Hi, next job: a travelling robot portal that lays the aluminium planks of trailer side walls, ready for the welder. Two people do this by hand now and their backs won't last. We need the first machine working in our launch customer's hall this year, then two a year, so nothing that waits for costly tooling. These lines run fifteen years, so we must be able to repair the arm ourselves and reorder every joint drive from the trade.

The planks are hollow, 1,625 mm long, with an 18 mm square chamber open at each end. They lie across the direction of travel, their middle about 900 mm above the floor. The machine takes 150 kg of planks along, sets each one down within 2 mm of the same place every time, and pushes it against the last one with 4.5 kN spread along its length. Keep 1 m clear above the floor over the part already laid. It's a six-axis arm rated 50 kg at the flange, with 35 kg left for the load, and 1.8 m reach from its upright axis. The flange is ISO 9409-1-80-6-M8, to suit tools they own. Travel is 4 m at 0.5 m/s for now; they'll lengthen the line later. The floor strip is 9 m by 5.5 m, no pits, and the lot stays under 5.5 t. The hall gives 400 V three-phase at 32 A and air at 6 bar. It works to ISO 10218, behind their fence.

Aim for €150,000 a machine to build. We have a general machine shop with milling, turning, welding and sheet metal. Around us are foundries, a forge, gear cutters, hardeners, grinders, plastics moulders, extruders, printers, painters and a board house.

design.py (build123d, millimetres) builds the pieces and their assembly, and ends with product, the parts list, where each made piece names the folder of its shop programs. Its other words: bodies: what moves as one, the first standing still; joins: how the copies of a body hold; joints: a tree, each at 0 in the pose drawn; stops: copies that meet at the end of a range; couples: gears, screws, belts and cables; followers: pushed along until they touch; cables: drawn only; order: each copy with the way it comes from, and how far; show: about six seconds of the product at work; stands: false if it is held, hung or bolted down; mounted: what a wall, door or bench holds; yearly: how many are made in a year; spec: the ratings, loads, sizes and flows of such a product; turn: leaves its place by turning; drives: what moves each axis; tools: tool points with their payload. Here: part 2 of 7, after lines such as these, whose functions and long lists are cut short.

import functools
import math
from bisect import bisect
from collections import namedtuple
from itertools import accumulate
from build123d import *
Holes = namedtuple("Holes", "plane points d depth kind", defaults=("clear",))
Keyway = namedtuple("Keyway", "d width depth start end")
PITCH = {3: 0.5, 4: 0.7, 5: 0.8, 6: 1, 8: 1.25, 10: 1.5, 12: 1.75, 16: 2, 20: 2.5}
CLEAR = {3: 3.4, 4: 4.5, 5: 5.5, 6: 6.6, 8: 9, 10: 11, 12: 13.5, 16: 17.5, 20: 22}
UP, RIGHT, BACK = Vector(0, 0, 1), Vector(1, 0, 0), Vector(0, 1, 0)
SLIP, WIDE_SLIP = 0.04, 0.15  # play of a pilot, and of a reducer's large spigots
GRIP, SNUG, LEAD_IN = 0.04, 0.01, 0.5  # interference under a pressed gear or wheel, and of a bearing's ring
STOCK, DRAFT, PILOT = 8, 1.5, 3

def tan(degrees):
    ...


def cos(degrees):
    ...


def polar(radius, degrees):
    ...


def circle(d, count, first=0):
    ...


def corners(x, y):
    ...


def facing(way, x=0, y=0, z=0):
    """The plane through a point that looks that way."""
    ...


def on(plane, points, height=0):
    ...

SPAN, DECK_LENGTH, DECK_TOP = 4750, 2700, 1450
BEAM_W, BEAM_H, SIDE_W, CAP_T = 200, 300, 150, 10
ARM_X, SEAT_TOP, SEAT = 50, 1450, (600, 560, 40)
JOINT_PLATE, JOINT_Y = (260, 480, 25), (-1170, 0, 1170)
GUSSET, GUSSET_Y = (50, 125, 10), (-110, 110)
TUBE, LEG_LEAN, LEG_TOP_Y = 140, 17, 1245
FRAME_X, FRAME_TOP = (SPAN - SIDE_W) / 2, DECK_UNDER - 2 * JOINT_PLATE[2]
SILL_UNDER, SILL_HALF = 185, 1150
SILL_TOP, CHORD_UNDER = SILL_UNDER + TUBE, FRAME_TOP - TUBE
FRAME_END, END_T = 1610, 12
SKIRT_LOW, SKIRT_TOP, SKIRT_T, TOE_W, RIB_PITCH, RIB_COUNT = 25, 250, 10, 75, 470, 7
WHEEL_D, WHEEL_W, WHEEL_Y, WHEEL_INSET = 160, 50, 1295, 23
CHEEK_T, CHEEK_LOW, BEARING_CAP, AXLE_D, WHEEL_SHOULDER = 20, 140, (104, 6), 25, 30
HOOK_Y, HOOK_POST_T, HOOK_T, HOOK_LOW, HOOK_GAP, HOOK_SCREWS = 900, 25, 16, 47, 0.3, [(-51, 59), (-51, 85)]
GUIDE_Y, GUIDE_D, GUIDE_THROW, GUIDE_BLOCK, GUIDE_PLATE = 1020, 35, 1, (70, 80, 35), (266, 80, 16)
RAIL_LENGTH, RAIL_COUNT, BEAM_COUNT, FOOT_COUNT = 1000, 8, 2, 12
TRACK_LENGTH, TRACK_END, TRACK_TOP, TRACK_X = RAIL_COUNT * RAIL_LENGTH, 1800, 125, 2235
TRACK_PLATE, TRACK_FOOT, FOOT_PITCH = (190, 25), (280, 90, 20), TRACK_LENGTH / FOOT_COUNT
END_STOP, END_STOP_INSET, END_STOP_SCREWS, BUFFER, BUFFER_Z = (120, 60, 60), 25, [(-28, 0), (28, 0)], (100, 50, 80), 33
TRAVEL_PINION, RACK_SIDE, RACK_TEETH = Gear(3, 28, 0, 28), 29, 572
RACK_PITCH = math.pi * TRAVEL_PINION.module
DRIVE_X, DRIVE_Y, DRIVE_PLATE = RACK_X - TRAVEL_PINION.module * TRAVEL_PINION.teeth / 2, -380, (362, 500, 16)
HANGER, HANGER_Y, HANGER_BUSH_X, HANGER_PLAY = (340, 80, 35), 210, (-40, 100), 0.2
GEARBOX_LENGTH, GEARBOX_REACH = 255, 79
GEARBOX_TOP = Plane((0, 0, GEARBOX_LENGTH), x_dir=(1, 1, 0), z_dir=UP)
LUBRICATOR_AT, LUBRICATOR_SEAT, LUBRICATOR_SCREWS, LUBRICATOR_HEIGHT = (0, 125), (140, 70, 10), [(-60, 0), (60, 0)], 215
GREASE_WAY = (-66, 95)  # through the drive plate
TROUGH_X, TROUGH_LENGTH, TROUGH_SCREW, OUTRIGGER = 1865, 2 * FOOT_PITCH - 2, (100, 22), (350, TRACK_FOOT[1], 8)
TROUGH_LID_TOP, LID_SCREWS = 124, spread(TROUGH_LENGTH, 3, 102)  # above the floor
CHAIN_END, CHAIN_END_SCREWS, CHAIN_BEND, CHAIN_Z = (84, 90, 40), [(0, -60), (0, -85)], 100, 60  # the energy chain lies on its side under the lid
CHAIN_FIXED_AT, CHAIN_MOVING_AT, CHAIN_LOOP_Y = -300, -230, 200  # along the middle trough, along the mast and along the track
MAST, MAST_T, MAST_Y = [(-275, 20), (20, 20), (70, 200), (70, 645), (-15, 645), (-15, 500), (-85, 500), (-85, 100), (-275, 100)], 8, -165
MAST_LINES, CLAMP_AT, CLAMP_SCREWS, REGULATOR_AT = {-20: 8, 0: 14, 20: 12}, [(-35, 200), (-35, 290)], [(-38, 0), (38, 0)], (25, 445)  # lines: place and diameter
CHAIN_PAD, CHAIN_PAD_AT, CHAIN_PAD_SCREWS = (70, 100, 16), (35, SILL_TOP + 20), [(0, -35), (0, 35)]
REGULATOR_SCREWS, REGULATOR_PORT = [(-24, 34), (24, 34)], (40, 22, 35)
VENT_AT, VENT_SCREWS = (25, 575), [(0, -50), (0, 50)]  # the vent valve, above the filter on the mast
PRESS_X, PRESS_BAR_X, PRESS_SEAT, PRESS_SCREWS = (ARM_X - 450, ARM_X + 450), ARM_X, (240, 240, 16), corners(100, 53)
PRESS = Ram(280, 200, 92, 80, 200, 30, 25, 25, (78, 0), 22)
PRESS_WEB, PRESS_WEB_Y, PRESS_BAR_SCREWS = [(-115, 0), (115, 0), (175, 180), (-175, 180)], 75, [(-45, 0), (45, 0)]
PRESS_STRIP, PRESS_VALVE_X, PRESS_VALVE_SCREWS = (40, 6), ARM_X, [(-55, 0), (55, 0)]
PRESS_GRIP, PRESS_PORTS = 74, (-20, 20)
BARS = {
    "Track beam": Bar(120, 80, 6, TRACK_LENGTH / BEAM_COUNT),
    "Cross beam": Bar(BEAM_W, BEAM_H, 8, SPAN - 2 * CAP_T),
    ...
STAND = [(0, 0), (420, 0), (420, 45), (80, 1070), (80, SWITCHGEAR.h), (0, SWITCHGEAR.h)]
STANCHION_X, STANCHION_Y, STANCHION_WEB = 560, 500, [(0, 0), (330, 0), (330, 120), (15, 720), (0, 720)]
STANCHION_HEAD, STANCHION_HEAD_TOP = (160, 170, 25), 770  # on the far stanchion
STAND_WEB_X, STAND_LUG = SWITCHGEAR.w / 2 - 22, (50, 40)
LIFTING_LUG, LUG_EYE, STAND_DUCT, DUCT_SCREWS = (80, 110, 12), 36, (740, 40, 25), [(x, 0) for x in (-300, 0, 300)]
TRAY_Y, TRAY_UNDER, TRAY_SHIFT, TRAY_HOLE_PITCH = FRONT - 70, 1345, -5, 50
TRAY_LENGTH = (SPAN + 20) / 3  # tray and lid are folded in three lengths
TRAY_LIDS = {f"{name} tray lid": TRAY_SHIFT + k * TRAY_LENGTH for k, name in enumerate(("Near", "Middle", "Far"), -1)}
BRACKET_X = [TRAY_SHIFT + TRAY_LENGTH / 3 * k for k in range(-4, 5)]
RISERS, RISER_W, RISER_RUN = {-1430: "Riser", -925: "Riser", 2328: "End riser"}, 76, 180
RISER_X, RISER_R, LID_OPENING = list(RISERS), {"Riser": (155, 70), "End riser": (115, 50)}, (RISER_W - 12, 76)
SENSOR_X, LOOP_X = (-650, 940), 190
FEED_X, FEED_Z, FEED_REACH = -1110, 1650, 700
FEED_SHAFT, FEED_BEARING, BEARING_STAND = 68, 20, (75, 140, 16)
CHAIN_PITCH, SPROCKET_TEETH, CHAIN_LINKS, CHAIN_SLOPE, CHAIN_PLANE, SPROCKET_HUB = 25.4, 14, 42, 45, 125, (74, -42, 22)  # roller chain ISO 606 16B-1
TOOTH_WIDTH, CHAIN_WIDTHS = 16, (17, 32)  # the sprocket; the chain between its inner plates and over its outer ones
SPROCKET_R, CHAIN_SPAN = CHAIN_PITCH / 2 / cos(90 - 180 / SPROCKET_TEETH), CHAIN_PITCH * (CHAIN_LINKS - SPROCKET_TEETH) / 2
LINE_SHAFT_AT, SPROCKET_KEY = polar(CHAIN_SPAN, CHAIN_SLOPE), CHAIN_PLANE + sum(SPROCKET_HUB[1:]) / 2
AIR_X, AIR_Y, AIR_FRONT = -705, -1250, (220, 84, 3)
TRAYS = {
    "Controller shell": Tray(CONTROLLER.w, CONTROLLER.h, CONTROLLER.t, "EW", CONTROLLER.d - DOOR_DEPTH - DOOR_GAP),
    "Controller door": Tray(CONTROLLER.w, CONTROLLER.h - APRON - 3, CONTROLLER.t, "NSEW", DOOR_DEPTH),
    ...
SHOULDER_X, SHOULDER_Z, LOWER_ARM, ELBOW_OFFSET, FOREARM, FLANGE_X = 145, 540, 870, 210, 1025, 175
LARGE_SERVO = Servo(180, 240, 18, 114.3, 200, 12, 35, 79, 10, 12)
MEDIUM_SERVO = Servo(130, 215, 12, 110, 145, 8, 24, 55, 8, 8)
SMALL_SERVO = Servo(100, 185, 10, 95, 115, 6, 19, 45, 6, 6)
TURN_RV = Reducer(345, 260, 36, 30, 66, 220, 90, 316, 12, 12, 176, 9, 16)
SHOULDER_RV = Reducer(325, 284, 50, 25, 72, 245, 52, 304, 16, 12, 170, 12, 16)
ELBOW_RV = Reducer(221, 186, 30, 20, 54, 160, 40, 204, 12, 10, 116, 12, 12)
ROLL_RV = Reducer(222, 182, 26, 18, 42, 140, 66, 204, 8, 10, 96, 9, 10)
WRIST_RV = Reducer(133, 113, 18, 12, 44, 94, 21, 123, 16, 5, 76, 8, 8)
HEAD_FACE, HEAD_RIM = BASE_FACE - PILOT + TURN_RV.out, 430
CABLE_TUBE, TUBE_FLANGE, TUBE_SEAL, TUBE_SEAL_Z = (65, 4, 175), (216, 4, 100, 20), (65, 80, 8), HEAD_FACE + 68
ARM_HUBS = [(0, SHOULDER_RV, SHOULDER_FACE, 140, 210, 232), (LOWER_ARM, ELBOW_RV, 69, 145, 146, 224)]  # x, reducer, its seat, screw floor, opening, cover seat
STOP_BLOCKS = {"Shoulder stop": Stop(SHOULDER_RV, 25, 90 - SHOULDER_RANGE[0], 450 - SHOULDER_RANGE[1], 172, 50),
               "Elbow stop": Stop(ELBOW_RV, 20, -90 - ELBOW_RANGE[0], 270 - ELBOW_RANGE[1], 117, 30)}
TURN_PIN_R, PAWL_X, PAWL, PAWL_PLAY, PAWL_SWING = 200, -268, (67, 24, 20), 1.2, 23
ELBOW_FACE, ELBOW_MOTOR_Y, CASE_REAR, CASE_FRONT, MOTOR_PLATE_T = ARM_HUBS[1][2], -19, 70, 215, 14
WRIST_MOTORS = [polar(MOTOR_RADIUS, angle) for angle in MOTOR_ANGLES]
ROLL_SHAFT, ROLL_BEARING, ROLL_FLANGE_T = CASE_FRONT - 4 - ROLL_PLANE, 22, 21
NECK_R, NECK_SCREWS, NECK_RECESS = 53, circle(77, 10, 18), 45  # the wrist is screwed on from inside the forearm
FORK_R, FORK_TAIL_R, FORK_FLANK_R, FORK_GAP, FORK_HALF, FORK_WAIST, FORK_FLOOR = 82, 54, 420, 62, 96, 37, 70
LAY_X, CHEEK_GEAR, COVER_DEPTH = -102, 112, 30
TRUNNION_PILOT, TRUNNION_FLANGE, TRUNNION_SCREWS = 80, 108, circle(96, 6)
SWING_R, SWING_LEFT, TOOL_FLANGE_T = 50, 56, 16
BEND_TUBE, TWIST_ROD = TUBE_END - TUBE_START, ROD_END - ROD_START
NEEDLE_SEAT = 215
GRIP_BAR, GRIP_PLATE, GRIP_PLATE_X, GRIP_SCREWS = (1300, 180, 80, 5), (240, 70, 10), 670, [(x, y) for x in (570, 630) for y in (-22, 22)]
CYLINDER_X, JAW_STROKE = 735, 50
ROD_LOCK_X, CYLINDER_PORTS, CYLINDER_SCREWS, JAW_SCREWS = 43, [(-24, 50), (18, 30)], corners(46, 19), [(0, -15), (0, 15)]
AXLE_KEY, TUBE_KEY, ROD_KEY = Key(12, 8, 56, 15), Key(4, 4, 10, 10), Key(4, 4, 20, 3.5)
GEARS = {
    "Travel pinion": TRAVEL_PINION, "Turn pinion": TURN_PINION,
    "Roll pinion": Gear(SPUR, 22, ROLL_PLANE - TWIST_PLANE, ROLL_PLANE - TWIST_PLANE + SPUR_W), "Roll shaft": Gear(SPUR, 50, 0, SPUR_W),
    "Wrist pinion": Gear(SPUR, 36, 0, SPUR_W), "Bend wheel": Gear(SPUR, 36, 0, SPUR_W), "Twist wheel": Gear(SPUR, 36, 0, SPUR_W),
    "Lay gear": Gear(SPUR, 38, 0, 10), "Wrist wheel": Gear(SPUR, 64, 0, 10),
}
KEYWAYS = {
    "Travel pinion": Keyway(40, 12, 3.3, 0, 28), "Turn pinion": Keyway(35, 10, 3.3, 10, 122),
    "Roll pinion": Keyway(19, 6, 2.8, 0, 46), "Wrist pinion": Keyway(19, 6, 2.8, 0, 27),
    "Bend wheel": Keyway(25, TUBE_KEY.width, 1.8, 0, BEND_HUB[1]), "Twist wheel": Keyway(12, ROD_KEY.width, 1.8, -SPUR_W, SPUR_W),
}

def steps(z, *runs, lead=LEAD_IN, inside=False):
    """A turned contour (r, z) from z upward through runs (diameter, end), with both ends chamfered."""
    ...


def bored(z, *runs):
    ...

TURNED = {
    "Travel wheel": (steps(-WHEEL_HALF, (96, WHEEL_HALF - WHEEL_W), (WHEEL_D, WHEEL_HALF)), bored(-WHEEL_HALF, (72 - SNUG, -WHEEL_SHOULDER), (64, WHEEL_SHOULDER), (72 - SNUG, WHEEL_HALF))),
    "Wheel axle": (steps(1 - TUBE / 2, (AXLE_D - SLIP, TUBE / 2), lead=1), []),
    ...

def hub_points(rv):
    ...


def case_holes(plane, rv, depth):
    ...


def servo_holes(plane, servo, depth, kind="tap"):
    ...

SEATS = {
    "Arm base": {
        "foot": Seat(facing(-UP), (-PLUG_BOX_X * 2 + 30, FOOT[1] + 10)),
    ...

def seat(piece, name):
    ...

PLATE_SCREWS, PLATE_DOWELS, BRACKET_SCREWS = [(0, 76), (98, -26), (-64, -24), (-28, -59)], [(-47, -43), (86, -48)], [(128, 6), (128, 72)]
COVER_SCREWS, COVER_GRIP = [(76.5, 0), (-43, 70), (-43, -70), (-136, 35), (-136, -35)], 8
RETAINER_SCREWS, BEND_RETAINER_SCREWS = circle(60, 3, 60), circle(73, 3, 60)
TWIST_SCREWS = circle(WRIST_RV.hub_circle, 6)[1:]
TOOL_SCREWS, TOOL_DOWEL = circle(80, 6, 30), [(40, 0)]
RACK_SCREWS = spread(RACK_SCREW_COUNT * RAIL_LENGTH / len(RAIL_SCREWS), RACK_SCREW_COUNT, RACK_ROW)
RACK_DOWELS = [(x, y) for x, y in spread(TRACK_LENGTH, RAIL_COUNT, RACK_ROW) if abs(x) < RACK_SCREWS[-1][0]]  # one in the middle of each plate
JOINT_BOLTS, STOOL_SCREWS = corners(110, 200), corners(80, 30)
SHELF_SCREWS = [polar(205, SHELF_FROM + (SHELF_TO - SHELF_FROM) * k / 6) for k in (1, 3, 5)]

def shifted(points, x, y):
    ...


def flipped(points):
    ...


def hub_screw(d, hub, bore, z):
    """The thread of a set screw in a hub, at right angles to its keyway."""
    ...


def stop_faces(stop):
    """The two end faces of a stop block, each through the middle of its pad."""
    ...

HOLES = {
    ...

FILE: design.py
    "Turning head": [
        case_holes(seat("Turning head", "turn reducer"), TURN_RV, 23), servo_holes(seat("Turning head", "turn motor"), LARGE_SERVO, 20),
        case_holes(seat("Turning head", "shoulder reducer"), SHOULDER_RV, 23), servo_holes(seat("Turning head", "shoulder motor"), LARGE_SERVO, 20),
        Holes(seat("Turning head", "turn reducer"), flipped(SHELF_SCREWS), 6, 14, "tap"), Holes(seat("Turning head", "turn reducer"), [(TURN_PIN_R, 0)], 20, 29, "ream")],
    "Lower arm": [
        *(Holes(seat("Lower arm", f"hub {k}"), hub_points(hub[1]), CLEAR[hub[1].hub_screw], 30) for k, hub in enumerate(ARM_HUBS)),
        *(Holes(seat("Lower arm", f"cover {k}"), circle(hub[4] + 20, 4, 45), 5, 10, "tap") for k, hub in enumerate(ARM_HUBS)),
        *(Holes(seat("Lower arm", f"clip {k}"), [(0, -30), (0, 30)], 5, 8, "tap") for k in range(2))],
    "Elbow housing": [
        case_holes(seat("Elbow housing", "elbow reducer"), ELBOW_RV, 17), servo_holes(seat("Elbow housing", "elbow motor"), MEDIUM_SERVO, 14, "tap through"),
        case_holes(seat("Elbow housing", "roll reducer"), ROLL_RV, 19), Holes(seat("Elbow housing", "motor plate"), flipped(PLATE_SCREWS), 8, 18, "tap"),
        Holes(seat("Elbow housing", "motor plate"), flipped(PLATE_DOWELS), 8, 10, "ream")],
    "Motor plate": [
        Holes(facing(UP, z=MOTOR_PLATE_T), PLATE_SCREWS, CLEAR[8], MOTOR_PLATE_T), Holes(facing(UP, z=MOTOR_PLATE_T), PLATE_DOWELS, 8, MOTOR_PLATE_T, "ream"),
        Holes(facing(UP, z=MOTOR_PLATE_T), BRACKET_SCREWS, 8, MOTOR_PLATE_T, "tap through"),
        *(servo_holes(facing(UP, x, y, MOTOR_PLATE_T), SMALL_SERVO, MOTOR_PLATE_T, "tap through") for x, y in WRIST_MOTORS)],
    "Turn pinion": hub_screw(6, 48, 35, 40), "Roll pinion": hub_screw(6, 36, 19, 12), "Wrist pinion": hub_screw(6, 36, 19, 19.5), "Twist wheel": hub_screw(4, 28, 12, -7),
    "Bend tube": [Holes(end, [(0, 0)], 16, NEEDLE_SEAT, "ream") for end in (facing(-UP), facing(UP, z=BEND_TUBE))],
    "Tube flange": [Holes(facing(UP), hub_points(TURN_RV), CLEAR[TURN_RV.hub_screw], TUBE_FLANGE[1])],
    "Roll flange": [Holes(facing(UP, z=ROLL_FLANGE_T), hub_points(ROLL_RV), CLEAR[ROLL_RV.hub_screw], ROLL_FLANGE_T), Holes(facing(UP, z=ROLL_FLANGE_T), circle(158, 8), 8, ROLL_FLANGE_T, "tap through")],
    "Forearm": [Holes(seat("Forearm", "root"), circle(158, 8), CLEAR[8], 15), Holes(seat("Forearm", "wrist"), NECK_SCREWS, CLEAR[6], 15)],
    "Wrist fork": [
        Holes(seat("Wrist fork", "forearm"), NECK_SCREWS, 6, 18, "tap"), case_holes(facing(-BACK, y=-FORK_FLOOR), WRIST_RV, 10),
        Holes(facing(BACK, y=FORK_FLOOR), TRUNNION_SCREWS, 5, 9, "tap through"),
        *(Holes(seat("Wrist fork", side), COVER_SCREWS, 4, 10, "tap") for side in ("reducer", "trunnion")),
        Holes(seat("Wrist fork", "bend lay"), BEND_RETAINER_SCREWS, 4, 10, "tap"), Holes(seat("Wrist fork", "twist lay"), RETAINER_SCREWS, 4, 10, "tap")],
    "Wrist cover": [Holes(facing(UP, z=COVER_DEPTH), COVER_SCREWS, 10, COVER_DEPTH - COVER_GRIP, "counterbore"), Holes(facing(-UP), COVER_SCREWS, CLEAR[4], COVER_GRIP)],
    "Trunnion": [Holes(facing(UP, z=FORK_FLOOR + 10), TRUNNION_SCREWS, CLEAR[5], 10), Holes(facing(UP, z=FORK_HALF), RETAINER_SCREWS, 4, 10, "tap")],
    "Swing housing": [case_holes(seat("Swing housing", "twist reducer"), WRIST_RV, 9), Holes(seat("Swing housing", "bend reducer").offset(-PILOT), hub_points(WRIST_RV), 8, 14, "tap")],
    "Tool flange": [
        Holes(facing(UP), TOOL_SCREWS, 8, TOOL_FLANGE_T, "tap through"), Holes(facing(UP), TOOL_DOWEL, 8, 10, "ream"),
        Holes(facing(UP), TWIST_SCREWS, CLEAR[8], TOOL_FLANGE_T), Holes(facing(UP), TWIST_SCREWS, 14, 8.5, "counterbore")],
    "Gripper bar": [Holes(facing(-UP), TOOL_SCREWS + GRIP_SCREWS + [(-x, y) for x, y in GRIP_SCREWS], CLEAR[8], GRIP_BAR[3]), Holes(facing(-UP), TOOL_DOWEL, 8, GRIP_BAR[3], "ream")],
    **{name: [Holes(plane, [(0, 0)], 5, 8, "tap") for plane in stop_faces(stop)] for name, stop in STOP_BLOCKS.items()},
    "Turn stop pawl": [Holes(facing(UP, z=PAWL[2]), [(0, 0)], 22, PAWL[2] + 1, "ream")],
    "Gripper plate": [Holes(facing(UP, z=GRIP_PLATE[2]), shifted(GRIP_SCREWS, -GRIP_PLATE_X, 0), 8, GRIP_PLATE[2], "tap through"),
                      Holes(facing(UP, z=GRIP_PLATE[2]), shifted(CYLINDER_SCREWS, CYLINDER_X - GRIP_PLATE_X, 0), CLEAR[6], GRIP_PLATE[2])],
}

# Grease ports, M8 x 1, in pairs: the inlet, and the outlet that is opened while greasing
PORT_PITCH, PORT_THREAD = 1, 9


def port(plane, depth, *points):
    return Holes(plane, points or [(0, 0)], 8, depth, "tap port")


PORTS = {
    "Turning head": [port(facing(-BACK, 0, -168, HEAD_FACE + 54), 63), port(facing(BACK, 60, 158, HEAD_FACE + 54), 72), port(seat("Turning head", "shoulder motor"), 31, (0, 104), (0, -104))],
    "Elbow housing": [*(port(facing(BACK, x, 120, ELBOW_OFFSET + 12), 26, (0, 22), (0, -22)) for x in (CASE_REAR + 35, CASE_FRONT - 50)), port(seat("Elbow housing", "elbow motor"), 15, (-76, 0), (76, 0))],
    "Wrist cover": [port(facing(UP, z=COVER_DEPTH), 12, (-68, -38), (-68, 38))],
    "Wrist fork": [port(facing(way * UP, LAY_X - 32, 0, way * 46), 19) for way in (1, -1)],
    "Swing housing": [*(port(facing(way * BACK, 84, way * 59), 38) for way in (1, -1)), *(port(facing(way * UP, 0, 6, way * SWING_R), 27) for way in (1, -1))],
}
HOLES.update({name: HOLES.get(name, []) + ports for name, ports in PORTS.items()})


# Lofted bodies

def section(x, y0, y1, z0, z1, n, mid, slope, side):
    """The outline across X at x: y0 to y1 wide at height mid, z0 to z1 high. n: 2 an ellipse, 3 full, 6 nearly square; (above, below) if they differ. Both halves lean in from mid by slope, the draft."""
    y, half, edges = (y0 + y1) / 2, (y1 - y0) / 2, []
    for high, power in zip((z1 - mid, z0 - mid), n if isinstance(n, tuple) else (n, n)):
        if abs(high) < 1e-6:
            edges.append(Edge.make_line((x, y1, mid), (x, y0, mid)))
            continue
        lean = min(slope * abs(high), 0.6 * half)
        turns = [k * math.pi / 400 for k in range(401)]
        rise = [abs(math.sin(t)) ** (2 / power) if 0 < k < 400 else 0 for k, t in enumerate(turns)]
        fine = [Vector(x, y + (half - lean * r) * math.copysign(abs(math.cos(t)) ** (2 / power), math.cos(t)), mid + high * r) for t, r in zip(turns, rise)]
        run = [0, *accumulate((b - a).length for a, b in zip(fine, fine[1:]))]
        spots = [(bisect(run, s := run[-1] * k / 12) - 1, s) for k in range(1, 12)]
        points = [fine[0], *(fine[i] + (fine[i + 1] - fine[i]) * ((s - run[i]) / (run[i + 1] - run[i])) for i, s in spots), fine[-1]]
        ways = [Vector(0, -lean, way * high).normalized() * (run[-1] / 12) for way in (1, -1)]
        edges.append(Edge.make_spline(points, ways, parameters=list(range(13)), scale=False))
    return Wire([edges[side < 0], Edge.make_line((x, y0, mid), (x, y1, mid))] if side else edges)


def rounded(s, depth, how):
    """Rows that close the end s over depth: a "dome", a barrel about "y" or "z" (which narrows at its tip, for draft), or "flat" with an edge of that radius."""
    x, y0, y1, z0, z1, n, mid = s
    y, out = (y0 + y1) / 2, []
    for f in (0.12, 0.2, 0.3, 0.4, 0.5, 0.6, 0.7, 0.8, 0.87, 0.93, 0.97, 0.99, 1):
        fy, fz = {"dome": (f, f), "y": (1, f), "z": (f, 1 - (1 - f) ** 4 * 1.3), "flat": (1, 1)}[how]
        edge = abs(depth) * (1 - f) * (how == "flat")
        out.append((x + depth * (1 - math.sqrt(1 - f * f)), y + (y0 - y) * fy + edge, y + (y1 - y) * fy - edge, mid + (z0 - mid) * fz + edge, mid + (z1 - mid) * fz - edge, n, mid))
    return out


def even(rows):
    """Rows at even steps, on curves that pass through the given ones and never overshoot them: a loft through uneven sections bulges."""
    flat = [(*r[:5], *(r[5] if isinstance(r[5], tuple) else (r[5], r[5])), r[6]) for r in rows]
    steps = [math.hypot(b[0] - a[0], max(abs(v - u) for u, v in zip(a[1:5], b[1:5]))) for a, b in zip(flat, flat[1:])]
    rates = [[(v - u) / h for u, v in zip(a, b)] for a, b, h in zip(flat, flat[1:], steps)]
    slopes = [rates[0], *([2 * p * q / (p + q) if p * q > 0 else 0 for p, q in zip(a, b)] for a, b in zip(rates, rates[1:])), rates[-1]]
    out, count = [], min(max(round(sum(steps) / 15), 20), 40)
    for i in range(count):
        s, k = i * sum(steps) / (count - 1), 0
        while k < len(steps) - 1 and s > steps[k]:
            s, k = s - steps[k], k + 1
        t, h = s / steps[k], steps[k]
        r = [(1 + 2 * t) * (1 - t) ** 2 * a + t * (1 - t) ** 2 * h * p + t * t * (3 - 2 * t) * b + t * t * (t - 1) * h * q for a, b, p, q in zip(flat[k], flat[k + 1], slopes[k], slopes[k + 1])]
        out.append((*r[:5], (r[5], r[6]), r[7]))
    return out


def laid(rows, wall, start, end, past):
    rows = [(*r[:5], r[5] if len(r) > 5 else 2.5, r[6] if len(r) > 6 else (r[3] + r[4]) / 2) for r in rows]
    if wall:
        slope = lambda k, i: (rows[min(k + 1, len(rows) - 1)][i] - rows[max(k - 1, 0)][i]) / (rows[min(k + 1, len(rows) - 1)][0] - rows[max(k - 1, 0)][0])
        rows = [(r[0], *(r[i] + wall * math.hypot(1, slope(k, i)) * (1 if i % 2 else -1) for i in range(1, 5)), *r[5:]) for k, r in enumerate(rows)]
    for way, how in ((1, start), (-1, end)):
        first, rest = (rows[0], rows[1:]) if way > 0 else (rows[-1], rows[-2::-1])
        first = (first[0] + way * (wall if how else -past * bool(wall)), *first[1:])
        rows = ((rounded(first, way * max(how[0] - wall, 1), how[1]) if how else [first]) + rest)[::way]
    return even(rows)


def body(rows, wall=0.0, start=None, end=None, side=0, past=1.0, draft=1.5, at=Plane.XY):
    """A smooth solid along X through rows (x, y0, y1, z0, z1, n, mid); n and mid may be left off; mid = z0 (a flat bottom) is for solid bodies with square or dome ends only.
    start, end: (depth, "dome", "y", "z" or "flat") closes that end inside the first or last x, round or with an edge radius, and the next row lies further in than depth; None cuts it square and leaves it open.
    With wall: the room inside, which runs past an open end. side: 1 or -1 gives only what lies above or below mid; a room then reaches 1 past it, so that a half shell is the one less the other. at: where X, Y and Z lie."""
    rows = [(*r[:6], r[6] - side * bool(wall)) for r in laid(rows, wall, start, end, past)]
    near = [(rows[max(k - 1, 0)], rows[min(k + 1, len(rows) - 1)]) for k in range(len(rows))]
    steep = [min(math.hypot(1, max(abs(b[1] - a[1]), abs(b[2] - a[2])) / (b[0] - a[0])), 4) for a, b in near]
    return Solid.make_loft([at * section(*r, math.tan(math.radians(draft)) * s, side) for r, s in zip(rows, steep)])


# Features

def extruded(sketch, z0, z1, mode=Mode.ADD, plane=Plane.XY, taper=0):
    extrude(plane.offset(z0) * sketch, z1 - z0, dir=plane.z_dir, taper=taper, mode=mode)


def outline(points, radius=0):
    with BuildSketch() as sketch:
        Polygon(*points, align=None)
        if radius:
            fillet(sketch.vertices(), radius)
    return sketch.sketch


def oblong(w, h, radius=0, points=((0, 0),)):
    with BuildSketch() as sketch:
        with Locations(*points):
            RectangleRounded(w, h, radius) if radius else Rectangle(w, h)
    return sketch.sketch


def discs(d, points=((0, 0),)):
    with BuildSketch() as sketch:
        with Locations(*points):
            Circle(d / 2)
    return sketch.sketch


def prism(across, sides):
    return outline(circle(across / cos(180 / sides), sides, 180 / sides))


def revolved(profile, plane=Plane.XY, mode=Mode.ADD, radius=0):
    """A contour (r, z) turned about the plane's normal, with its corners rounded to radius."""
    with BuildSketch(Plane(plane.origin, x_dir=plane.x_dir, z_dir=-plane.y_dir)) as sketch:
        Polygon(*profile, align=None)
        if radius:
            fillet([v for v in sketch.vertices() if v.X > 0.01], radius)
    revolve(sketch.sketch, Axis(plane.origin, plane.z_dir), mode=mode)


def boss(plane, d, z0, z1, mode=Mode.ADD, radius=0):
    """A cast cone that is d across at z1 and widens toward z0 by the draft."""
    revolved([(0, z0), (d / 2 + abs(z1 - z0) * tan(DRAFT), z0), (d / 2, z1), (0, z1)], plane, mode, radius)


def drilled(groups):
    for holes in groups:
        extruded(discs(holes.d, holes.points), -PORT_THREAD if holes.kind == "tap port" else -holes.depth, 0, Mode.SUBTRACT, holes.plane)
        if holes.kind == "tap":
            pitch = PITCH[holes.d]
            extruded(discs(holes.d - pitch, holes.points), -holes.depth - 2 * pitch, 0, Mode.SUBTRACT, holes.plane)
        if holes.kind == "tap port":
            extruded(discs(holes.d - PORT_PITCH, holes.points), -holes.depth, 0, Mode.SUBTRACT, holes.plane)


def port_bosses(ports, length):
    for holes in ports:
        for place in on(holes.plane, holes.points):
            boss(Plane(place), 20, -length, 0)


def machined(name):
    """Faces, bores and holes of a casting."""
    for plane, face, bores, clear in SEATS[name].values():
        if face:
            extruded(oblong(*face) if isinstance(face, tuple) else discs(face), 0, clear, Mode.SUBTRACT, plane)
        if bores:
            profile, top = [(0, STOCK), (bores[0][0] / 2 + LEAD_IN, STOCK), (bores[0][0] / 2 + LEAD_IN, 0)], LEAD_IN
            for d, depth in bores:
                profile += [(d / 2, -top), (d / 2, -depth)]
                top = depth
            revolved([*profile, (0, -top)], plane, Mode.SUBTRACT)
    drilled(HOLES[name])


def tooth_outline(module, teeth):
    """Involute teeth of 20 degrees with backlash, one of them on +X."""
    pitch = module * teeth / 2
    base, crest, root = pitch * cos(20), pitch + module, pitch - 1.25 * module
    involute = lambda r: math.degrees(math.tan(math.acos(base / r)) - math.acos(base / r))
    half = lambda r: (90 - math.degrees(0.06)) / teeth + involute(pitch) - involute(r)
    foot = max(base, root + 0.2)
    flank = (foot, (foot + crest) / 2, crest)
    with BuildLine() as tooth:
        for way in (-1, 1):
            Line(polar(root, way * half(foot)), polar(foot, way * half(foot)))
            ThreePointArc(*(polar(r, way * half(r)) for r in flank))
        Line(polar(crest, -half(crest)), polar(crest, half(crest)))
        Line(polar(root, half(foot)), polar(root, 360 / teeth - half(foot)))
    return Face(Wire([place * edge for place in PolarLocations(0, teeth) for edge in tooth.edges()]))


def hobbed(gear):
    with BuildSketch() as gaps:
        Circle(gear.module * (gear.teeth / 2 + 2))
        add(tooth_outline(gear.module, gear.teeth), mode=Mode.SUBTRACT)
    extruded(gaps.sketch, gear.start, gear.end, Mode.SUBTRACT)


def keyed(key, mode=Mode.SUBTRACT):
    reach = key.d / 2 + key.depth
    extruded(oblong(reach, key.width, points=[(reach / 2, 0)]), key.start, key.end, mode)


def turned(name):
    outer, inner = TURNED[name]
    axis = [(0, outer[-1][1])] * (not inner or inner[-1][0] == 0) + (inner[::-1] or [(0, outer[0][1])])
    with BuildPart() as piece:
        revolved(outer + axis)
        if name in GEARS:
            hobbed(GEARS[name])
        if name in KEYWAYS:
            keyed(KEYWAYS[name])
        drilled(HOLES.get(name, []))
    return piece.part


def box_bar(name):
    """A cold-formed hollow section along X, about its middle, mitred at both ends."""
    bar = BARS[name]
    with BuildPart() as piece:
        with BuildSketch(Plane.YZ):
            RectangleRounded(bar.w, bar.h, 2 * bar.wall)
            RectangleRounded(bar.w - 2 * bar.wall, bar.h - 2 * bar.wall, bar.wall, mode=Mode.SUBTRACT)
        extrude(amount=bar.length / 2 + bar.w, both=True)
        for way, mitre in ((-1, bar.start), (1, bar.end)):
            split(bisect_by=Plane((way * bar.length / 2, 0, 0), z_dir=(-way, way * tan(mitre), 0)))
        drilled(HOLES.get(name, []))
    return piece.part


def plate(shape, t, *cutouts, holes=None):
    with BuildPart() as piece:
        extruded(shape, 0, t)
        for cutout in cutouts:
            extruded(cutout, 0, t, Mode.SUBTRACT)
        drilled(HOLES.get(holes, []))
    return piece.part


def flanges(tray):
    """For each flange of a folded sheet: the way it lies from the middle, where its bend begins, and its two ends along the bend."""
    found = []
    for side, angle, before, after in (("E", 0, "S", "N"), ("N", 90, "E", "W"), ("W", 180, "N", "S"), ("S", 270, "W", "E")):
        if side in tray.sides:
            out, along = (tray.w, tray.h) if side in "EW" else (tray.h, tray.w)
            found.append((angle, out / 2 - 2 * tray.t, -along / 2 + 2 * tray.t * (before in tray.sides), along / 2 - 2 * tray.t * (after in tray.sides)))
    return found


def folded(name, *cutouts):
    """A sheet on z = 0 with its flanges folded up at a radius of one thickness. Cutouts: (plane that looks into the sheet, sketch)."""
    tray = TRAYS[name]
    t, bend = tray.t, lambda side: 2 * tray.t * (side in tray.sides)
    with BuildPart() as piece:
        extruded(oblong(tray.w - bend("E") - bend("W"), tray.h - bend("N") - bend("S"), points=[((bend("W") - bend("E")) / 2, (bend("S") - bend("N")) / 2)]), 0, t)
        for angle, start, low, high in flanges(tray):
            with BuildSketch(mode=Mode.PRIVATE) as flange:
                with BuildLine():
                    CenterArc((start, 2 * t), 2 * t, -90, 90)
                    Polyline((start + 2 * t, 2 * t), (start + 2 * t, tray.rise), (start + t, tray.rise), (start + t, 2 * t))
                    CenterArc((start, 2 * t), t, -90, 90)
                    Line((start, t), (start, 0))
                make_face()
            extruded(flange.sketch, -high, -low, plane=Plane.XZ.rotated((0, 0, angle)))
        for plane, cutout in cutouts:
            extruded(cutout, 0, t, Mode.SUBTRACT, plane)
        drilled(HOLES.get(name, []))
    return piece.part


# Tracks

def make_track_beam():
    return box_bar("Track beam")


def track_plate(name):
    return plate(oblong(RAIL_LENGTH, TRACK_PLATE[0]), TRACK_PLATE[1], holes=name)


def make_track_plate():
    return track_plate("Track plate")


def make_end_track_plate():
    return track_plate("End track plate")


ANCHORS = [(-115, 0), (120, 0)]  # inside the skirt, and past the rack


def make_track_foot():
    return plate(oblong(*TRACK_FOOT[:2], 6), TRACK_FOOT[2], discs(18, ANCHORS))


def make_end_stop():
    return plate(oblong(*END_STOP[:2]), END_STOP[2], holes="End stop")


TROUGH_SCREWS = corners(FOOT_PITCH - TROUGH_SCREW[1], TROUGH_SCREW[0])


def make_chain_trough():
    wall = facing(-BACK, 0, TRAYS["Chain trough"].h / 2, -OUTRIGGER[2])
    return folded("Chain trough", (Plane.XY, discs(CLEAR[6], TROUGH_SCREWS)), (wall, discs(3.8, LID_SCREWS)), (wall, discs(CLEAR[6], [(CHAIN_FIXED_AT + y, CHAIN_Z) for _, y in CHAIN_END_SCREWS])))


def make_trough_lid():
    return folded("Trough lid", (facing(BACK, 0, -TRAYS["Trough lid"].h / 2, TROUGH_LID_TOP), discs(CLEAR[5], LID_SCREWS)))


def make_outrigger():
    return plate(oblong(*OUTRIGGER[:2], 4, [(TRACK_X - TROUGH_X - (TRACK_FOOT[0] + OUTRIGGER[0]) / 2, 0)]), OUTRIGGER[2], holes="Outrigger")


def make_rack():  # its three lengths, set end to end with a gauge, are drawn as one
    m, half = TRAVEL_PINION.module, RACK_PITCH * RACK_TEETH / 2
    tooth = [(way * (RACK_PITCH / 4 - 0.05 - y * tan(20)), y) for way, y in ((-1, -1.25 * m), (-1, m), (1, m), (1, -1.25 * m))]
    teeth = [(x + RACK_PITCH * (k + 0.5) - half, y) for k in range(RACK_TEETH) for x, y in tooth]
    return plate(outline([(half, -1.25 * m), *teeth[::-1], (-half, -1.25 * m), (-half, m - RACK_SIDE), (half, m - RACK_SIDE)]), RACK_SIDE, discs(CLEAR[8], RACK_SCREWS), discs(8, RACK_DOWELS))


def make_buffer():
    with BuildPart() as piece:
        extruded(oblong(*BUFFER[:2], 8), 0, BUFFER[2])
        fillet(piece.faces().sort_by(Axis.Z)[-1].edges(), 5)
        extruded(discs(12), -18, 0)
    return piece.part


# End frames

def leg_face(z):
    """How far the inner face of a leg stands from the frame's middle at height z."""
    return LEG_TOP_Y + (FRAME_TOP - z) * tan(LEG_LEAN) - TUBE / 2 / cos(LEG_LEAN)


def make_sill():
    return box_bar("Sill")


def make_leg():
    return box_bar("Leg")


def make_top_chord():
    return box_bar("Top chord")


def make_post():
    return box_bar("Post")


def make_brace():
    return box_bar("Brace")


def make_wheel_cheek():
    edge = [(-SILL_HALF, CHEEK_LOW), (-SILL_HALF, SILL_TOP), (-leg_face(SILL_TOP), SILL_TOP), (-leg_face(SILL_UNDER), SILL_UNDER), (-leg_face(SILL_UNDER) + 45, CHEEK_LOW)]
    return plate(outline(edge), CHEEK_T, holes="Wheel cheek")


def make_wheel_box_lid():
    return plate(oblong(TUBE - 2 * CHEEK_T, leg_face(SILL_TOP) - SILL_HALF), CAP_T)


def make_leg_sole():
    return plate(oblong(TUBE, FRAME_END - leg_face(SILL_UNDER)), CAP_T)


def make_frame_plate():
    return plate(oblong(*JOINT_PLATE[:2], 6), JOINT_PLATE[2], holes="Frame plate")


def make_deck_plate():
    return plate(oblong(*JOINT_PLATE[:2], 6), JOINT_PLATE[2], discs(18, JOINT_BOLTS))


def make_gusset():
    w, h, t = GUSSET
    return plate(outline([(0, 0), (w, 0), (w, 10), (8, h), (0, h)]), t)


def make_skirt():
    edge = [(FRAME_END, SKIRT_LOW), (FRAME_END, 205), (FRAME_END - 60, SKIRT_TOP)]
    notches = [(way * WHEEL_Y, SKIRT_TOP) for way in (-1, 1)]
    return plate(outline(edge + [(-y, z) for y, z in edge[::-1]]), SKIRT_T, oblong(116, 210, 56, notches))


def make_toe_strip():
    return plate(oblong(TOE_W, 2 * FRAME_END), SKIRT_T)


def make_skirt_rib():
    h = SKIRT_TOP - SKIRT_LOW - SKIRT_T
    return plate(outline([(0, 0), (TOE_W, 0), (TOE_W, 12), (8, h), (0, h)]), SKIRT_T)


def make_skirt_end():
    x = -TUBE / 2 - SKIRT_T
    edge = [(x - TOE_W, SKIRT_LOW), (-69, SKIRT_LOW), (-69, TRACK_TOP + 8), (130, TRACK_TOP + 8), (130, 205), (x - 12, 205), (x - TOE_W, SKIRT_LOW + 22)]
    return plate(outline(edge, 3), END_T)


def make_bumper_plate():
    return plate(oblong(200, 72, 3, [(30, TRACK_TOP + 44)]), END_T)


def make_guide_block():
    return plate(oblong(*GUIDE_BLOCK[:2]), GUIDE_BLOCK[2])


def make_guide_plate():
    return plate(oblong(*GUIDE_PLATE[:2], 10), GUIDE_PLATE[2], holes="Guide plate")


def make_drive_plate():
    w, h, t = DRIVE_PLATE
    half = [(w - 90, 45), (130, h / 2), (-90, h / 2)]
    return plate(outline(half + flipped(half[::-1]), 12), t, discs(130), discs(12, [GREASE_WAY]), holes="Drive plate")


def make_drive_hanger():
    return plate(oblong(*HANGER[:2], 6, [(HANGER[0] / 2 - 75, 0)]), HANGER[2], holes="Drive hanger")


def make_hanger_bush():
    return turned("Hanger bush")


def make_hook_post():
    return plate(outline([(-66, HOOK_LOW), (-36, HOOK_LOW), (-36, CHEEK_LOW), (20, SILL_UNDER - 12), (20, SILL_UNDER), (-66, SILL_UNDER)]), HOOK_POST_T, holes="Hook post")


def make_hold_down_hook():
    """Reaches under the outer edge of the track plate, and keeps the portal down when it meets the buffers."""
    top = TRACK_TOP - TRACK_PLATE[1] - HOOK_GAP
    return plate(outline([(-66, HOOK_LOW), (-36, HOOK_LOW), (-5, top - 18), (-5, top), (-66, top)], 3), HOOK_T, discs(CLEAR[10], HOOK_SCREWS))


def make_chain_arm():
    return box_bar("Chain arm")


def make_chain_pad():
    return plate(oblong(*CHAIN_PAD[:2], 5), CHAIN_PAD[2], holes="Chain pad")


def make_chain_mast():
    """Reaches through the slot beside the trough's lid, and tows the energy chain."""
    return plate(outline(MAST, 10), MAST_T, discs(CLEAR[8], shifted(CHAIN_PAD_SCREWS, *CHAIN_PAD_AT)), discs(CLEAR[6], [(CHAIN_MOVING_AT - y, CHAIN_Z) for _, y in CHAIN_END_SCREWS]), holes="Chain mast")


def make_chain_end():
    """End bracket of the energy chain, with the tongue that the lines are tied to."""
    w, length, h = CHAIN_END
    with BuildPart() as piece:
        extruded(oblong(w, length), 0, h)
        extruded(oblong(w - 16, h - 8, 2, [(0, h / 2)]), -length / 2, length / 2, Mode.SUBTRACT, Plane.XZ)
        extruded(oblong(60, 60, 4, [(0, -70)]), 0, 8)
        drilled(BOUGHT_HOLES["Chain end"])
    return piece.part


def make_line_clamp():
    with BuildPart() as piece:
        extruded(oblong(92, 30, 5), 0, 24)
        for x, d in MAST_LINES.items():
            extruded(discs(d, [(x, 12)]), -15, 15, Mode.SUBTRACT, Plane.XZ)
        extruded(discs(CLEAR[6], CLAMP_SCREWS), 0, 24, Mode.SUBTRACT)
    return piece.part


def gauge(plane, d):
    """A pressure gauge on its stem, with the dial sunk in its bezel."""
    revolved([(0, 0), (6, 0), (6, 5), (d / 2 - 3, 5), (d / 2, 8), (d / 2, 22), (d / 2 - 3, 22), (d / 2 - 3, 19), (0, 19)], plane)


def elbow_fitting(plane, d, height, reach):
    """A push-in elbow that stands on the plane, with its mouth along the plane's x."""
    extruded(prism(d + 2, 6), 0, 4, plane=plane)
    revolved([(0, 0), (d / 2, 0), (d / 2, height + d / 2 - 1), (d / 2 - 2, height + d / 2 + 1), (0, height + d / 2 + 1)], plane)
    revolved([(0, 0), (d / 2 - 1.5, 0), (d / 2 - 1.5, reach - 4), (d / 2, reach - 4), (d / 2, reach), (0, reach)], Plane(plane.origin + plane.z_dir * height, z_dir=plane.x_dir))


def make_filter_regulator():
    """Hangs on a wall at z = 0, with y upward: knob, body with gauge, and bowl with drain."""
    side, reach, out = REGULATOR_PORT
    upright = facing(BACK, z=out)
    with BuildPart() as piece:
        extruded(oblong(62, 62, 6, [(0, 11)]), 0, 4)
        extruded(oblong(54, 48, 6), 4, out + 25)
        revolved([(0, -86), (4, -86), (4, -78), (10, -77), (19, -69), (22, -58), (22, -32), (24, -32), (24, -24), (14, -24), (14, 30), (0, 30)], upright)
        extruded(outline([polar(17 - 1.5 * (k % 2), 15 * k) for k in range(24)]), 30, 55, plane=upright)
        gauge(Plane.XY.offset(out + 25), 44)
        for way in (-1, 1):
            elbow_fitting(Plane((27 * way, 0, out), x_dir=way * BACK, z_dir=way * RIGHT), 17, side - 27, reach)
        extruded(discs(CLEAR[6], REGULATOR_SCREWS), 0, 4, Mode.SUBTRACT)
    return piece.part


def make_vent_valve():
    """Hangs on a wall at z = 0, with y upward: in front a hand slide with an eye for a padlock, two coils and a silencer."""
    side, reach, out = REGULATOR_PORT
    with BuildPart() as piece:
        extruded(oblong(50, 120, 6), 0, 4)
        extruded(oblong(54, 80, 6), 4, 60)
        extruded(oblong(34, 24, 4, [(0, 26)]), 60, 66)
        extruded(oblong(6, 20, 2, [(0, 26)]), 60, 92)
        extruded(discs(8, [(26, 82)]), -5, 5, Mode.SUBTRACT, Plane.YZ)
        extruded(oblong(22, 20, 3, [(-13, -4), (13, -4)]), 60, 90)
        extruded(discs(20, [(0, -27)]), 60, 100)
        for way in (-1, 1):
            elbow_fitting(Plane((27 * way, 0, out), x_dir=-way * BACK, z_dir=way * RIGHT), 17, side - 27, reach)
        extruded(discs(CLEAR[6], VENT_SCREWS), 0, 4, Mode.SUBTRACT)
    return piece.part


def make_travel_wheel():
    return turned("Travel wheel")


def key_outline(key):
    with BuildSketch() as sketch:
        SlotOverall(key.length, key.width, rotation=90)
    return sketch.sketch


def keyseat(key, z):
    extruded(key_outline(key), key.floor, key.floor + key.height, Mode.SUBTRACT, facing(RIGHT, z=z))


def make_wheel_axle():
    return turned("Wheel axle")


def make_axle_sleeve():
    return turned("Axle sleeve")


def make_key(key):
    with BuildPart() as piece:
        extruded(key_outline(key), key.floor, key.floor + key.height, plane=Plane.YZ)
    return piece.part


def make_bearing_cap():
    return plate(discs(BEARING_CAP[0]), BEARING_CAP[1], discs(CLEAR[6], circle(88, 3, 90)), discs(CLEAR[8]))


def make_travel_pinion():
    return turned("Travel pinion")


def make_pinion_washer():
    return plate(discs(54), 5, discs(CLEAR[12]))

def make_guide_stud():
    with BuildPart() as piece:
        revolved([(0, -32), (13, -32), (13, -30), (10, -30), (10, -12), (13, -12), (13, 0), (8, 0), (8, 32.5), (0, 32.5)])
        extruded(discs(20 - SLIP, [(0, GUIDE_THROW)]), 0, 14)  # eccentric collar: turning the stud sets the roller against the track
        extruded(prism(8, 6), -32, -26, Mode.SUBTRACT)
    return piece.part


def make_guide_nut():
    return plate(prism(24, 6).rotate(Axis.Z, 30), 8, discs(16))


def make_guide_roller():
    return ring(20, GUIDE_D, 17.9)


def make_lubricator_post():
    return box_bar("Lubricator post")


def make_lubricator_seat():
    return plate(oblong(*LUBRICATOR_SEAT[:2], 8), LUBRICATOR_SEAT[2], holes="Lubricator seat")


def make_lubricator():
    with BuildPart() as piece:
        extruded(oblong(136, 44, 8), 0, 8)
        extruded(oblong(64, 64, 10), 0, 50)
        revolved([(0, 50), (28, 50), (40, 62), (40, LUBRICATOR_HEIGHT), (30, LUBRICATOR_HEIGHT), (30, LUBRICATOR_HEIGHT + 14), (0, LUBRICATOR_HEIGHT + 14)])
        extruded(prism(14, 6), 0, 14, plane=facing(-RIGHT, -32, -14, 32))
        extruded(discs(CLEAR[6], LUBRICATOR_SCREWS), 0, 8, Mode.SUBTRACT)
    return piece.part


def make_lubricator_drive():
    with BuildPart() as piece:
        extruded(discs(94), LUBRICATOR_HEIGHT, LUBRICATOR_HEIGHT + 125)
        fillet(piece.edges().sort_by(Axis.Z)[-1], 20)
        extruded(discs(60), LUBRICATOR_HEIGHT, LUBRICATOR_HEIGHT + 18, Mode.SUBTRACT)
    return piece.part


def make_gearbox_case():
    with BuildPart() as piece:
        extruded(oblong(142, 142, 10), 0, 15)
        extruded(discs(130 - SLIP), -12, 0)
        revolved([(0, 15), (67, 15), (67, 60), (70, 64), (70, 185), (62, 191), (62, GEARBOX_LENGTH - 22), (0, GEARBOX_LENGTH - 22)])
        extruded(oblong(132, 132, 10), -22, 0, plane=GEARBOX_TOP)
        extruded(discs(CLEAR[10], circle(165, 4, 45)), 0, 15, Mode.SUBTRACT)
        revolved([(0, -12), (25.05, -12), (25.05, 20), (50, 20), (50, 165), (17, 165), (17, GEARBOX_LENGTH - 7), (55, GEARBOX_LENGTH - 7), (55, GEARBOX_LENGTH), (0, GEARBOX_LENGTH)], mode=Mode.SUBTRACT)
        drilled(BOUGHT_HOLES["Gearbox case"])
    return piece.part


def make_gearbox_output():
    with BuildPart() as piece:
        revolved([(0, -GEARBOX_REACH), (20, -GEARBOX_REACH), (20, 28 - GEARBOX_REACH), (25, 28 - GEARBOX_REACH), (25, 20.05), (49.9, 20.05), (49.9, 164.95), (17, 164.95), (17, 145), (0, 145)])
        keyed(Keyway(40, 12, 3, 1 - GEARBOX_REACH, 27 - GEARBOX_REACH), Mode.ADD)
        drilled(BOUGHT_HOLES["Gearbox output"])
    return piece.part


# Deck

def make_cross_beam():
    return box_bar("Cross beam")


def make_inner_beam():
    return box_bar("Inner beam")


def make_side_beam():
    return box_bar("Side beam")


def make_bearer():
    return box_bar("Bearer")


def make_conveyor_bearer():
    return box_bar("Conveyor bearer")


def make_under_beam():
    return box_bar("Under beam")


def make_beam_cap():
    return plate(oblong(BEAM_W, BEAM_H, 16), CAP_T)


def make_press_web():
    return plate(outline(PRESS_WEB), CAP_T)


def make_press_rib():
    return plate(oblong(2 * PRESS_WEB_Y - CAP_T, PRESS_WEB[2][1]), CAP_T)


def make_press_block():
    return box_bar("Press block")


def make_press_seat():
    return plate(oblong(*PRESS_SEAT[:2], 8), PRESS_SEAT[2], holes="Press seat")


def make_press_bar():
    return box_bar("Press bar")


def make_press_bar_cap():
    bar = BARS["Press bar"]
    return plate(oblong(bar.w, bar.h, 2 * bar.wall), bar.wall)


def make_press_strip():
    return plate(oblong(BARS["Press bar"].length, PRESS_STRIP[0]), PRESS_STRIP[1])


def ram_axis(ram):
    return facing(RIGHT, z=ram.h / 2)


def ram_guides(ram, play=0):
    return discs(ram.guide + play, [(way * ram.guide_at[0], way * ram.guide_at[1]) for way in (-1, 1)])


def yoke_face(ram, out):
    return ram_axis(ram).offset(ram.length / 2 + 8 + out + ram.yoke)


def ram_bores(ram):
    """Chamber, rod gland and guide bushes of a guided cylinder, which lies on z = 0 and works along x."""
    half, gland = (ram.stroke + ram.piston) / 2, ram.rod / 2 + 0.05
    revolved([(0, -half), (ram.bore / 2, -half), (ram.bore / 2, half), (gland, half), (gland, ram.length / 2), (0, ram.length / 2)], ram_axis(ram), Mode.SUBTRACT)
    extruded(ram_guides(ram, 0.1), -ram.length / 2, ram.length / 2, Mode.SUBTRACT, ram_axis(ram))


def ram_rod(name, ram, out, yoke):
    """Piston, rod, guide rods and yoke, run out so far."""
    start, r, face = out - (ram.stroke + ram.piston) / 2, ram.bore / 2 - 0.05, yoke_face(ram, out)
    end = face.origin.X - ram.yoke
    with BuildPart() as piece:
        revolved([(0, start), (r, start), (r, start + ram.piston), (ram.rod / 2, start + ram.piston), (ram.rod / 2, end), (0, end)], ram_axis(ram))
        extruded(ram_guides(ram), out - ram.length / 2, end, plane=ram_axis(ram))
        extruded(oblong(*yoke, 5), -ram.yoke, 0, plane=face)
        drilled(BOUGHT_HOLES[name])
    return piece.part


def make_press_cylinder():
    with BuildPart() as piece:
        extruded(oblong(PRESS.w, PRESS.h, 8), -PRESS.length / 2, PRESS.length / 2, plane=ram_axis(PRESS))
        extruded(oblong(10, 8, 0, corners(PRESS.w / 2, 22)), -PRESS.length / 2, PRESS.length / 2, Mode.SUBTRACT, ram_axis(PRESS))
        for x in PRESS_PORTS:
            revolved([(0, 0), (11, 0), (11, 8), (8, 8), (8, 20), (0, 20)], facing(-RIGHT, -PRESS.length / 2, x, PRESS.h - 16))
        ram_bores(PRESS)
        extruded(discs(CLEAR[10], PRESS_SCREWS), 0, PRESS.h, Mode.SUBTRACT)
        extruded(discs(18, PRESS_SCREWS), PRESS_GRIP, PRESS.h, Mode.SUBTRACT)
    return piece.part


def make_press_rod():
    return ram_rod("Press rod", PRESS, 0, (PRESS.w - 4, PRESS.h - 16))


def make_press_valve():
    """Sub-base, valve and two coils, with a supply fitting and two pairs of outlets."""
    with BuildPart() as piece:
        extruded(oblong(126, 50, 5), 0, 6)
        extruded(oblong(90, 50, 4), 6, 60)
        extruded(oblong(70, 40, 4), 60, 105)
        extruded(oblong(30, 36, 4, [(-18, 82), (18, 82)]), 20, 62, plane=Plane.XZ)
        extruded(discs(17, corners(22, 10)), 105, 125)
        extruded(discs(17, [(0, 35)]), -45, -25, plane=Plane.XZ)
        extruded(discs(CLEAR[6], PRESS_VALVE_SCREWS), 0, 6, Mode.SUBTRACT)
    return piece.part


def make_arm_seat():
    return plate(oblong(*SEAT[:2]), SEAT[2], holes="Arm seat")


def make_controller_pad():
    return plate(oblong(80, 600, 5), CAP_T, holes="Controller pad")


def make_sensor_pad():
    return plate(oblong(50, 100, 5), CAP_T, holes="Sensor pad")


def make_stand_foot():
    return box_bar("Stand foot")


def make_stand_web():
    return plate(outline(STAND), CAP_T)


def make_lifting_lug():
    w, h, t = LIFTING_LUG
    with BuildSketch() as shape:
        Rectangle(w, h, align=(Align.CENTER, Align.MIN))
        fillet(shape.vertices().group_by(Axis.Y)[-1], 20)
    return plate(shape.sketch, t, discs(LUG_EYE, [(0, h - w / 2)]))


def make_slotted_duct():
    length, w, h = STAND_DUCT
    with BuildPart() as piece:
        extruded(oblong(length, w), 0, h)
        extruded(oblong(length, w - 4), 2, h - 2, Mode.SUBTRACT)
        extruded(oblong(12, w - 12, 0, [(25 * k, 0) for k in range(-14, 15)]), h - 2, h, Mode.SUBTRACT)
        extruded(discs(CLEAR[5], DUCT_SCREWS), 0, 2, Mode.SUBTRACT)
    return piece.part


def make_deck_stub():
    return box_bar("Deck stub")


def make_stanchion():
    return box_bar("Stanchion")


def make_stanchion_web():
    return plate(outline(STANCHION_WEB), CAP_T)


def make_stanchion_cap():
    return plate(oblong(70, 70, 8), 5)


def make_stanchion_head():
    w, h, t = STANCHION_HEAD
    half = [(w / 2, -h), (w / 2, -w / 4), (w / 4, 0)]
    return plate(outline(half + [(-x, y) for x, y in half[::-1]], 8), t)


def make_stand_lug():
    return plate(oblong(*STAND_LUG), CAP_T, holes="Stand lug")


def make_motor_stool():
    return box_bar("Motor stool")


def make_air_stand():
    return folded("Air stand")


def make_air_stand_front():
    w, h, t = AIR_FRONT
    return plate(oblong(w, h, 0, [(0, -h / 2)]), t)


def make_tray_bracket():
    return folded("Tray bracket")


def make_cable_tray():
    tray = TRAYS["Cable tray"]
    count = round(tray.w / TRAY_HOLE_PITCH)
    row = discs(8, [(TRAY_HOLE_PITCH * (k - (count - 1) / 2), 0) for k in range(count)])
    return folded("Cable tray", (facing(BACK, 0, -tray.h / 2, tray.rise / 2), row), (Plane.XY, discs(7, [(x - TRAY_SHIFT, 0) for x in BRACKET_X[3:6]])))


def on_lid(name, places):
    return [x - TRAY_LIDS[name] for x in places if abs(x - TRAY_LIDS[name]) < TRAY_LENGTH / 2]


def tray_lid(name):
    return folded(name, (Plane.XY, oblong(*LID_OPENING, 8, [(x, 0) for x in on_lid(name, (*RISER_X, LOOP_X))])))


def make_near_tray_lid():
    return tray_lid("Near tray lid")


def make_middle_tray_lid():
    return tray_lid("Middle tray lid")


def make_far_tray_lid():
    return tray_lid("Far tray lid")


def riser_cheek(outer, inner):
    with BuildSketch() as shape:
        with BuildLine():
            CenterArc((0, 0), outer, 90, 90)
            Line((-outer, 0), (-inner, 0))
            CenterArc((0, 0), inner, 90, 90)
            Polyline((0, inner), (RISER_RUN, inner), (RISER_RUN, outer), (0, outer))
        make_face()
    return plate(shape.sketch, 1.5)


def riser_hood(r):
    with BuildPart() as piece:
        with BuildSketch(Plane.XZ):
            with BuildLine():
                CenterArc((0, 0), r, 90, 90)
                CenterArc((0, 0), r + 1.5, 90, 90)
                Line((-r, 0), (-r - 1.5, 0))
                Polyline((0, r), (RISER_RUN, r), (RISER_RUN, r + 1.5), (0, r + 1.5))
            make_face()
        extrude(amount=RISER_W / 2, both=True)
    return piece.part


def make_riser_cheek():
    return riser_cheek(*RISER_R["Riser"])


def make_riser_hood():
    return riser_hood(RISER_R["Riser"][0])


def make_end_riser_cheek():
    return riser_cheek(*RISER_R["End riser"])


def make_end_riser_hood():
    return riser_hood(RISER_R["End riser"][0])


def make_edge_grommet():
    (w, h), t = LID_OPENING, TRAYS["Near tray lid"].t
    with BuildPart() as piece:
        extruded(oblong(w, h, 8), 0, t)
        for z in (-2, t):
            extruded(oblong(w + 6, h + 6, 11), z, z + 2)
        extruded(oblong(w - 4, h - 4, 6), -2, t + 2, Mode.SUBTRACT)
    return piece.part


def make_light_sensor():
    with BuildPart() as piece:
        extruded(oblong(40, 80, 4), 0, 4)
        extruded(oblong(36, 50, 5), 4, 46)
        extruded(discs(24), 46, 54)
        extruded(discs(CLEAR[5], HOLES["Sensor pad"][0].points), 0, 4, Mode.SUBTRACT)
    return piece.part


FEED_HEIGHT = FEED_Z - DECK_TOP - BARS["Motor stool"].h


def make_geared_motor():
    """Bevel gearbox about the origin, its output along -X; finned motor and fan cowl toward -Y."""
    front = facing(-BACK)
    with BuildPart() as piece:
        extruded(oblong(200, 120, 8), -FEED_HEIGHT, 16 - FEED_HEIGHT)
        extruded(outline([(-55, 10 - FEED_HEIGHT), (55, 10 - FEED_HEIGHT), (90, -50), (90, 95), (-130, 95), (-130, -70)], 20), -55, 55, plane=Plane.YZ)
        extruded(discs(110), -65, 65, plane=Plane.YZ)
        revolved([(0, 110), (50, 110), (54, 140), (78, 200), (100, 206), (100, 232), (76, 238), (76, 560), (97, 560), (97, FEED_REACH - 30), (90, FEED_REACH - 9), (74, FEED_REACH), (0, FEED_REACH)], front)
        extruded(outline([polar(r, 15 * k + a) for k in range(24) for r, a in ((74, -2.5), (94, -1.2), (94, 1.2), (74, 2.5))]), 250, 560, plane=front)
        extruded(oblong(110, 130, 10, [(0, -400)]), 70, 135)
        extruded(oblong(10, 10, 0, [(14 * i, 14 * j) for i in range(-4, 5) for j in range(-4, 5) if i * i + j * j < 19]), FEED_REACH - 5, FEED_REACH, Mode.SUBTRACT, front)
        revolved([(68, FEED_REACH - 3), (72, FEED_REACH - 3), (72, FEED_REACH), (68, FEED_REACH)], front, Mode.SUBTRACT)
        for d, half in ((55.1, FEED_SHAFT), (70, 40)):
            extruded(discs(d), -half, half, Mode.SUBTRACT, Plane.YZ)
        extruded(discs(CLEAR[10], STOOL_SCREWS), -FEED_HEIGHT, 16 - FEED_HEIGHT, Mode.SUBTRACT)
    return piece.part


def make_geared_motor_shaft():
    with BuildPart() as piece:
        revolved(steps(-FEED_SHAFT, (55, -39.95), (69.9, 39.95), (55, FEED_SHAFT)) + bored(-FEED_SHAFT, (40, FEED_SHAFT))[::-1])
        keyed(KEYWAYS["Travel pinion"]._replace(start=-FEED_SHAFT, end=FEED_SHAFT))
    return piece.part


def make_sprocket_shaft():
    with BuildPart() as piece:
        add(turned("Sprocket shaft"))
        for z in (0, SPROCKET_KEY):
            keyseat(AXLE_KEY, z)
    return piece.part


def make_sprocket():
    d, start, end = SPROCKET_HUB
    with BuildPart() as piece:
        extruded(discs(2 * SPROCKET_R + 6), -TOOTH_WIDTH / 2, TOOTH_WIDTH / 2)
        extruded(discs(16.4, circle(2 * SPROCKET_R, SPROCKET_TEETH)), -TOOTH_WIDTH / 2, TOOTH_WIDTH / 2, Mode.SUBTRACT)
        extruded(discs(d), start, end)
        extruded(discs(40), start, end, Mode.SUBTRACT)
        keyed(KEYWAYS["Travel pinion"]._replace(start=start, end=end))
        drilled(BOUGHT_HOLES["Sprocket"])
    return piece.part


def loop(span, d):
    """The outline round two wheels of diameter d, the first at the origin."""
    with BuildSketch() as sketch:
        with Locations((span / 2, 0)):
            SlotCenterToCenter(span, d)
    return sketch.sketch


def make_feed_chain():  # the link plates are drawn as two bands, and the rollers on the sprockets are left out
    inner, outer = (width / 2 for width in CHAIN_WIDTHS)
    with BuildPart() as piece:
        for start, end in ((-outer, -inner), (inner, outer)):
            extruded(loop(CHAIN_SPAN, 2 * SPROCKET_R + 21), start, end)
        extruded(loop(CHAIN_SPAN, 2 * SPROCKET_R - 21), -outer, outer, Mode.SUBTRACT)
        extruded(discs(15.9, [(CHAIN_PITCH * k, way * SPROCKET_R) for k in range(2, round(CHAIN_SPAN / CHAIN_PITCH) - 1) for way in (-1, 1)]), -inner, inner)
    return piece.part
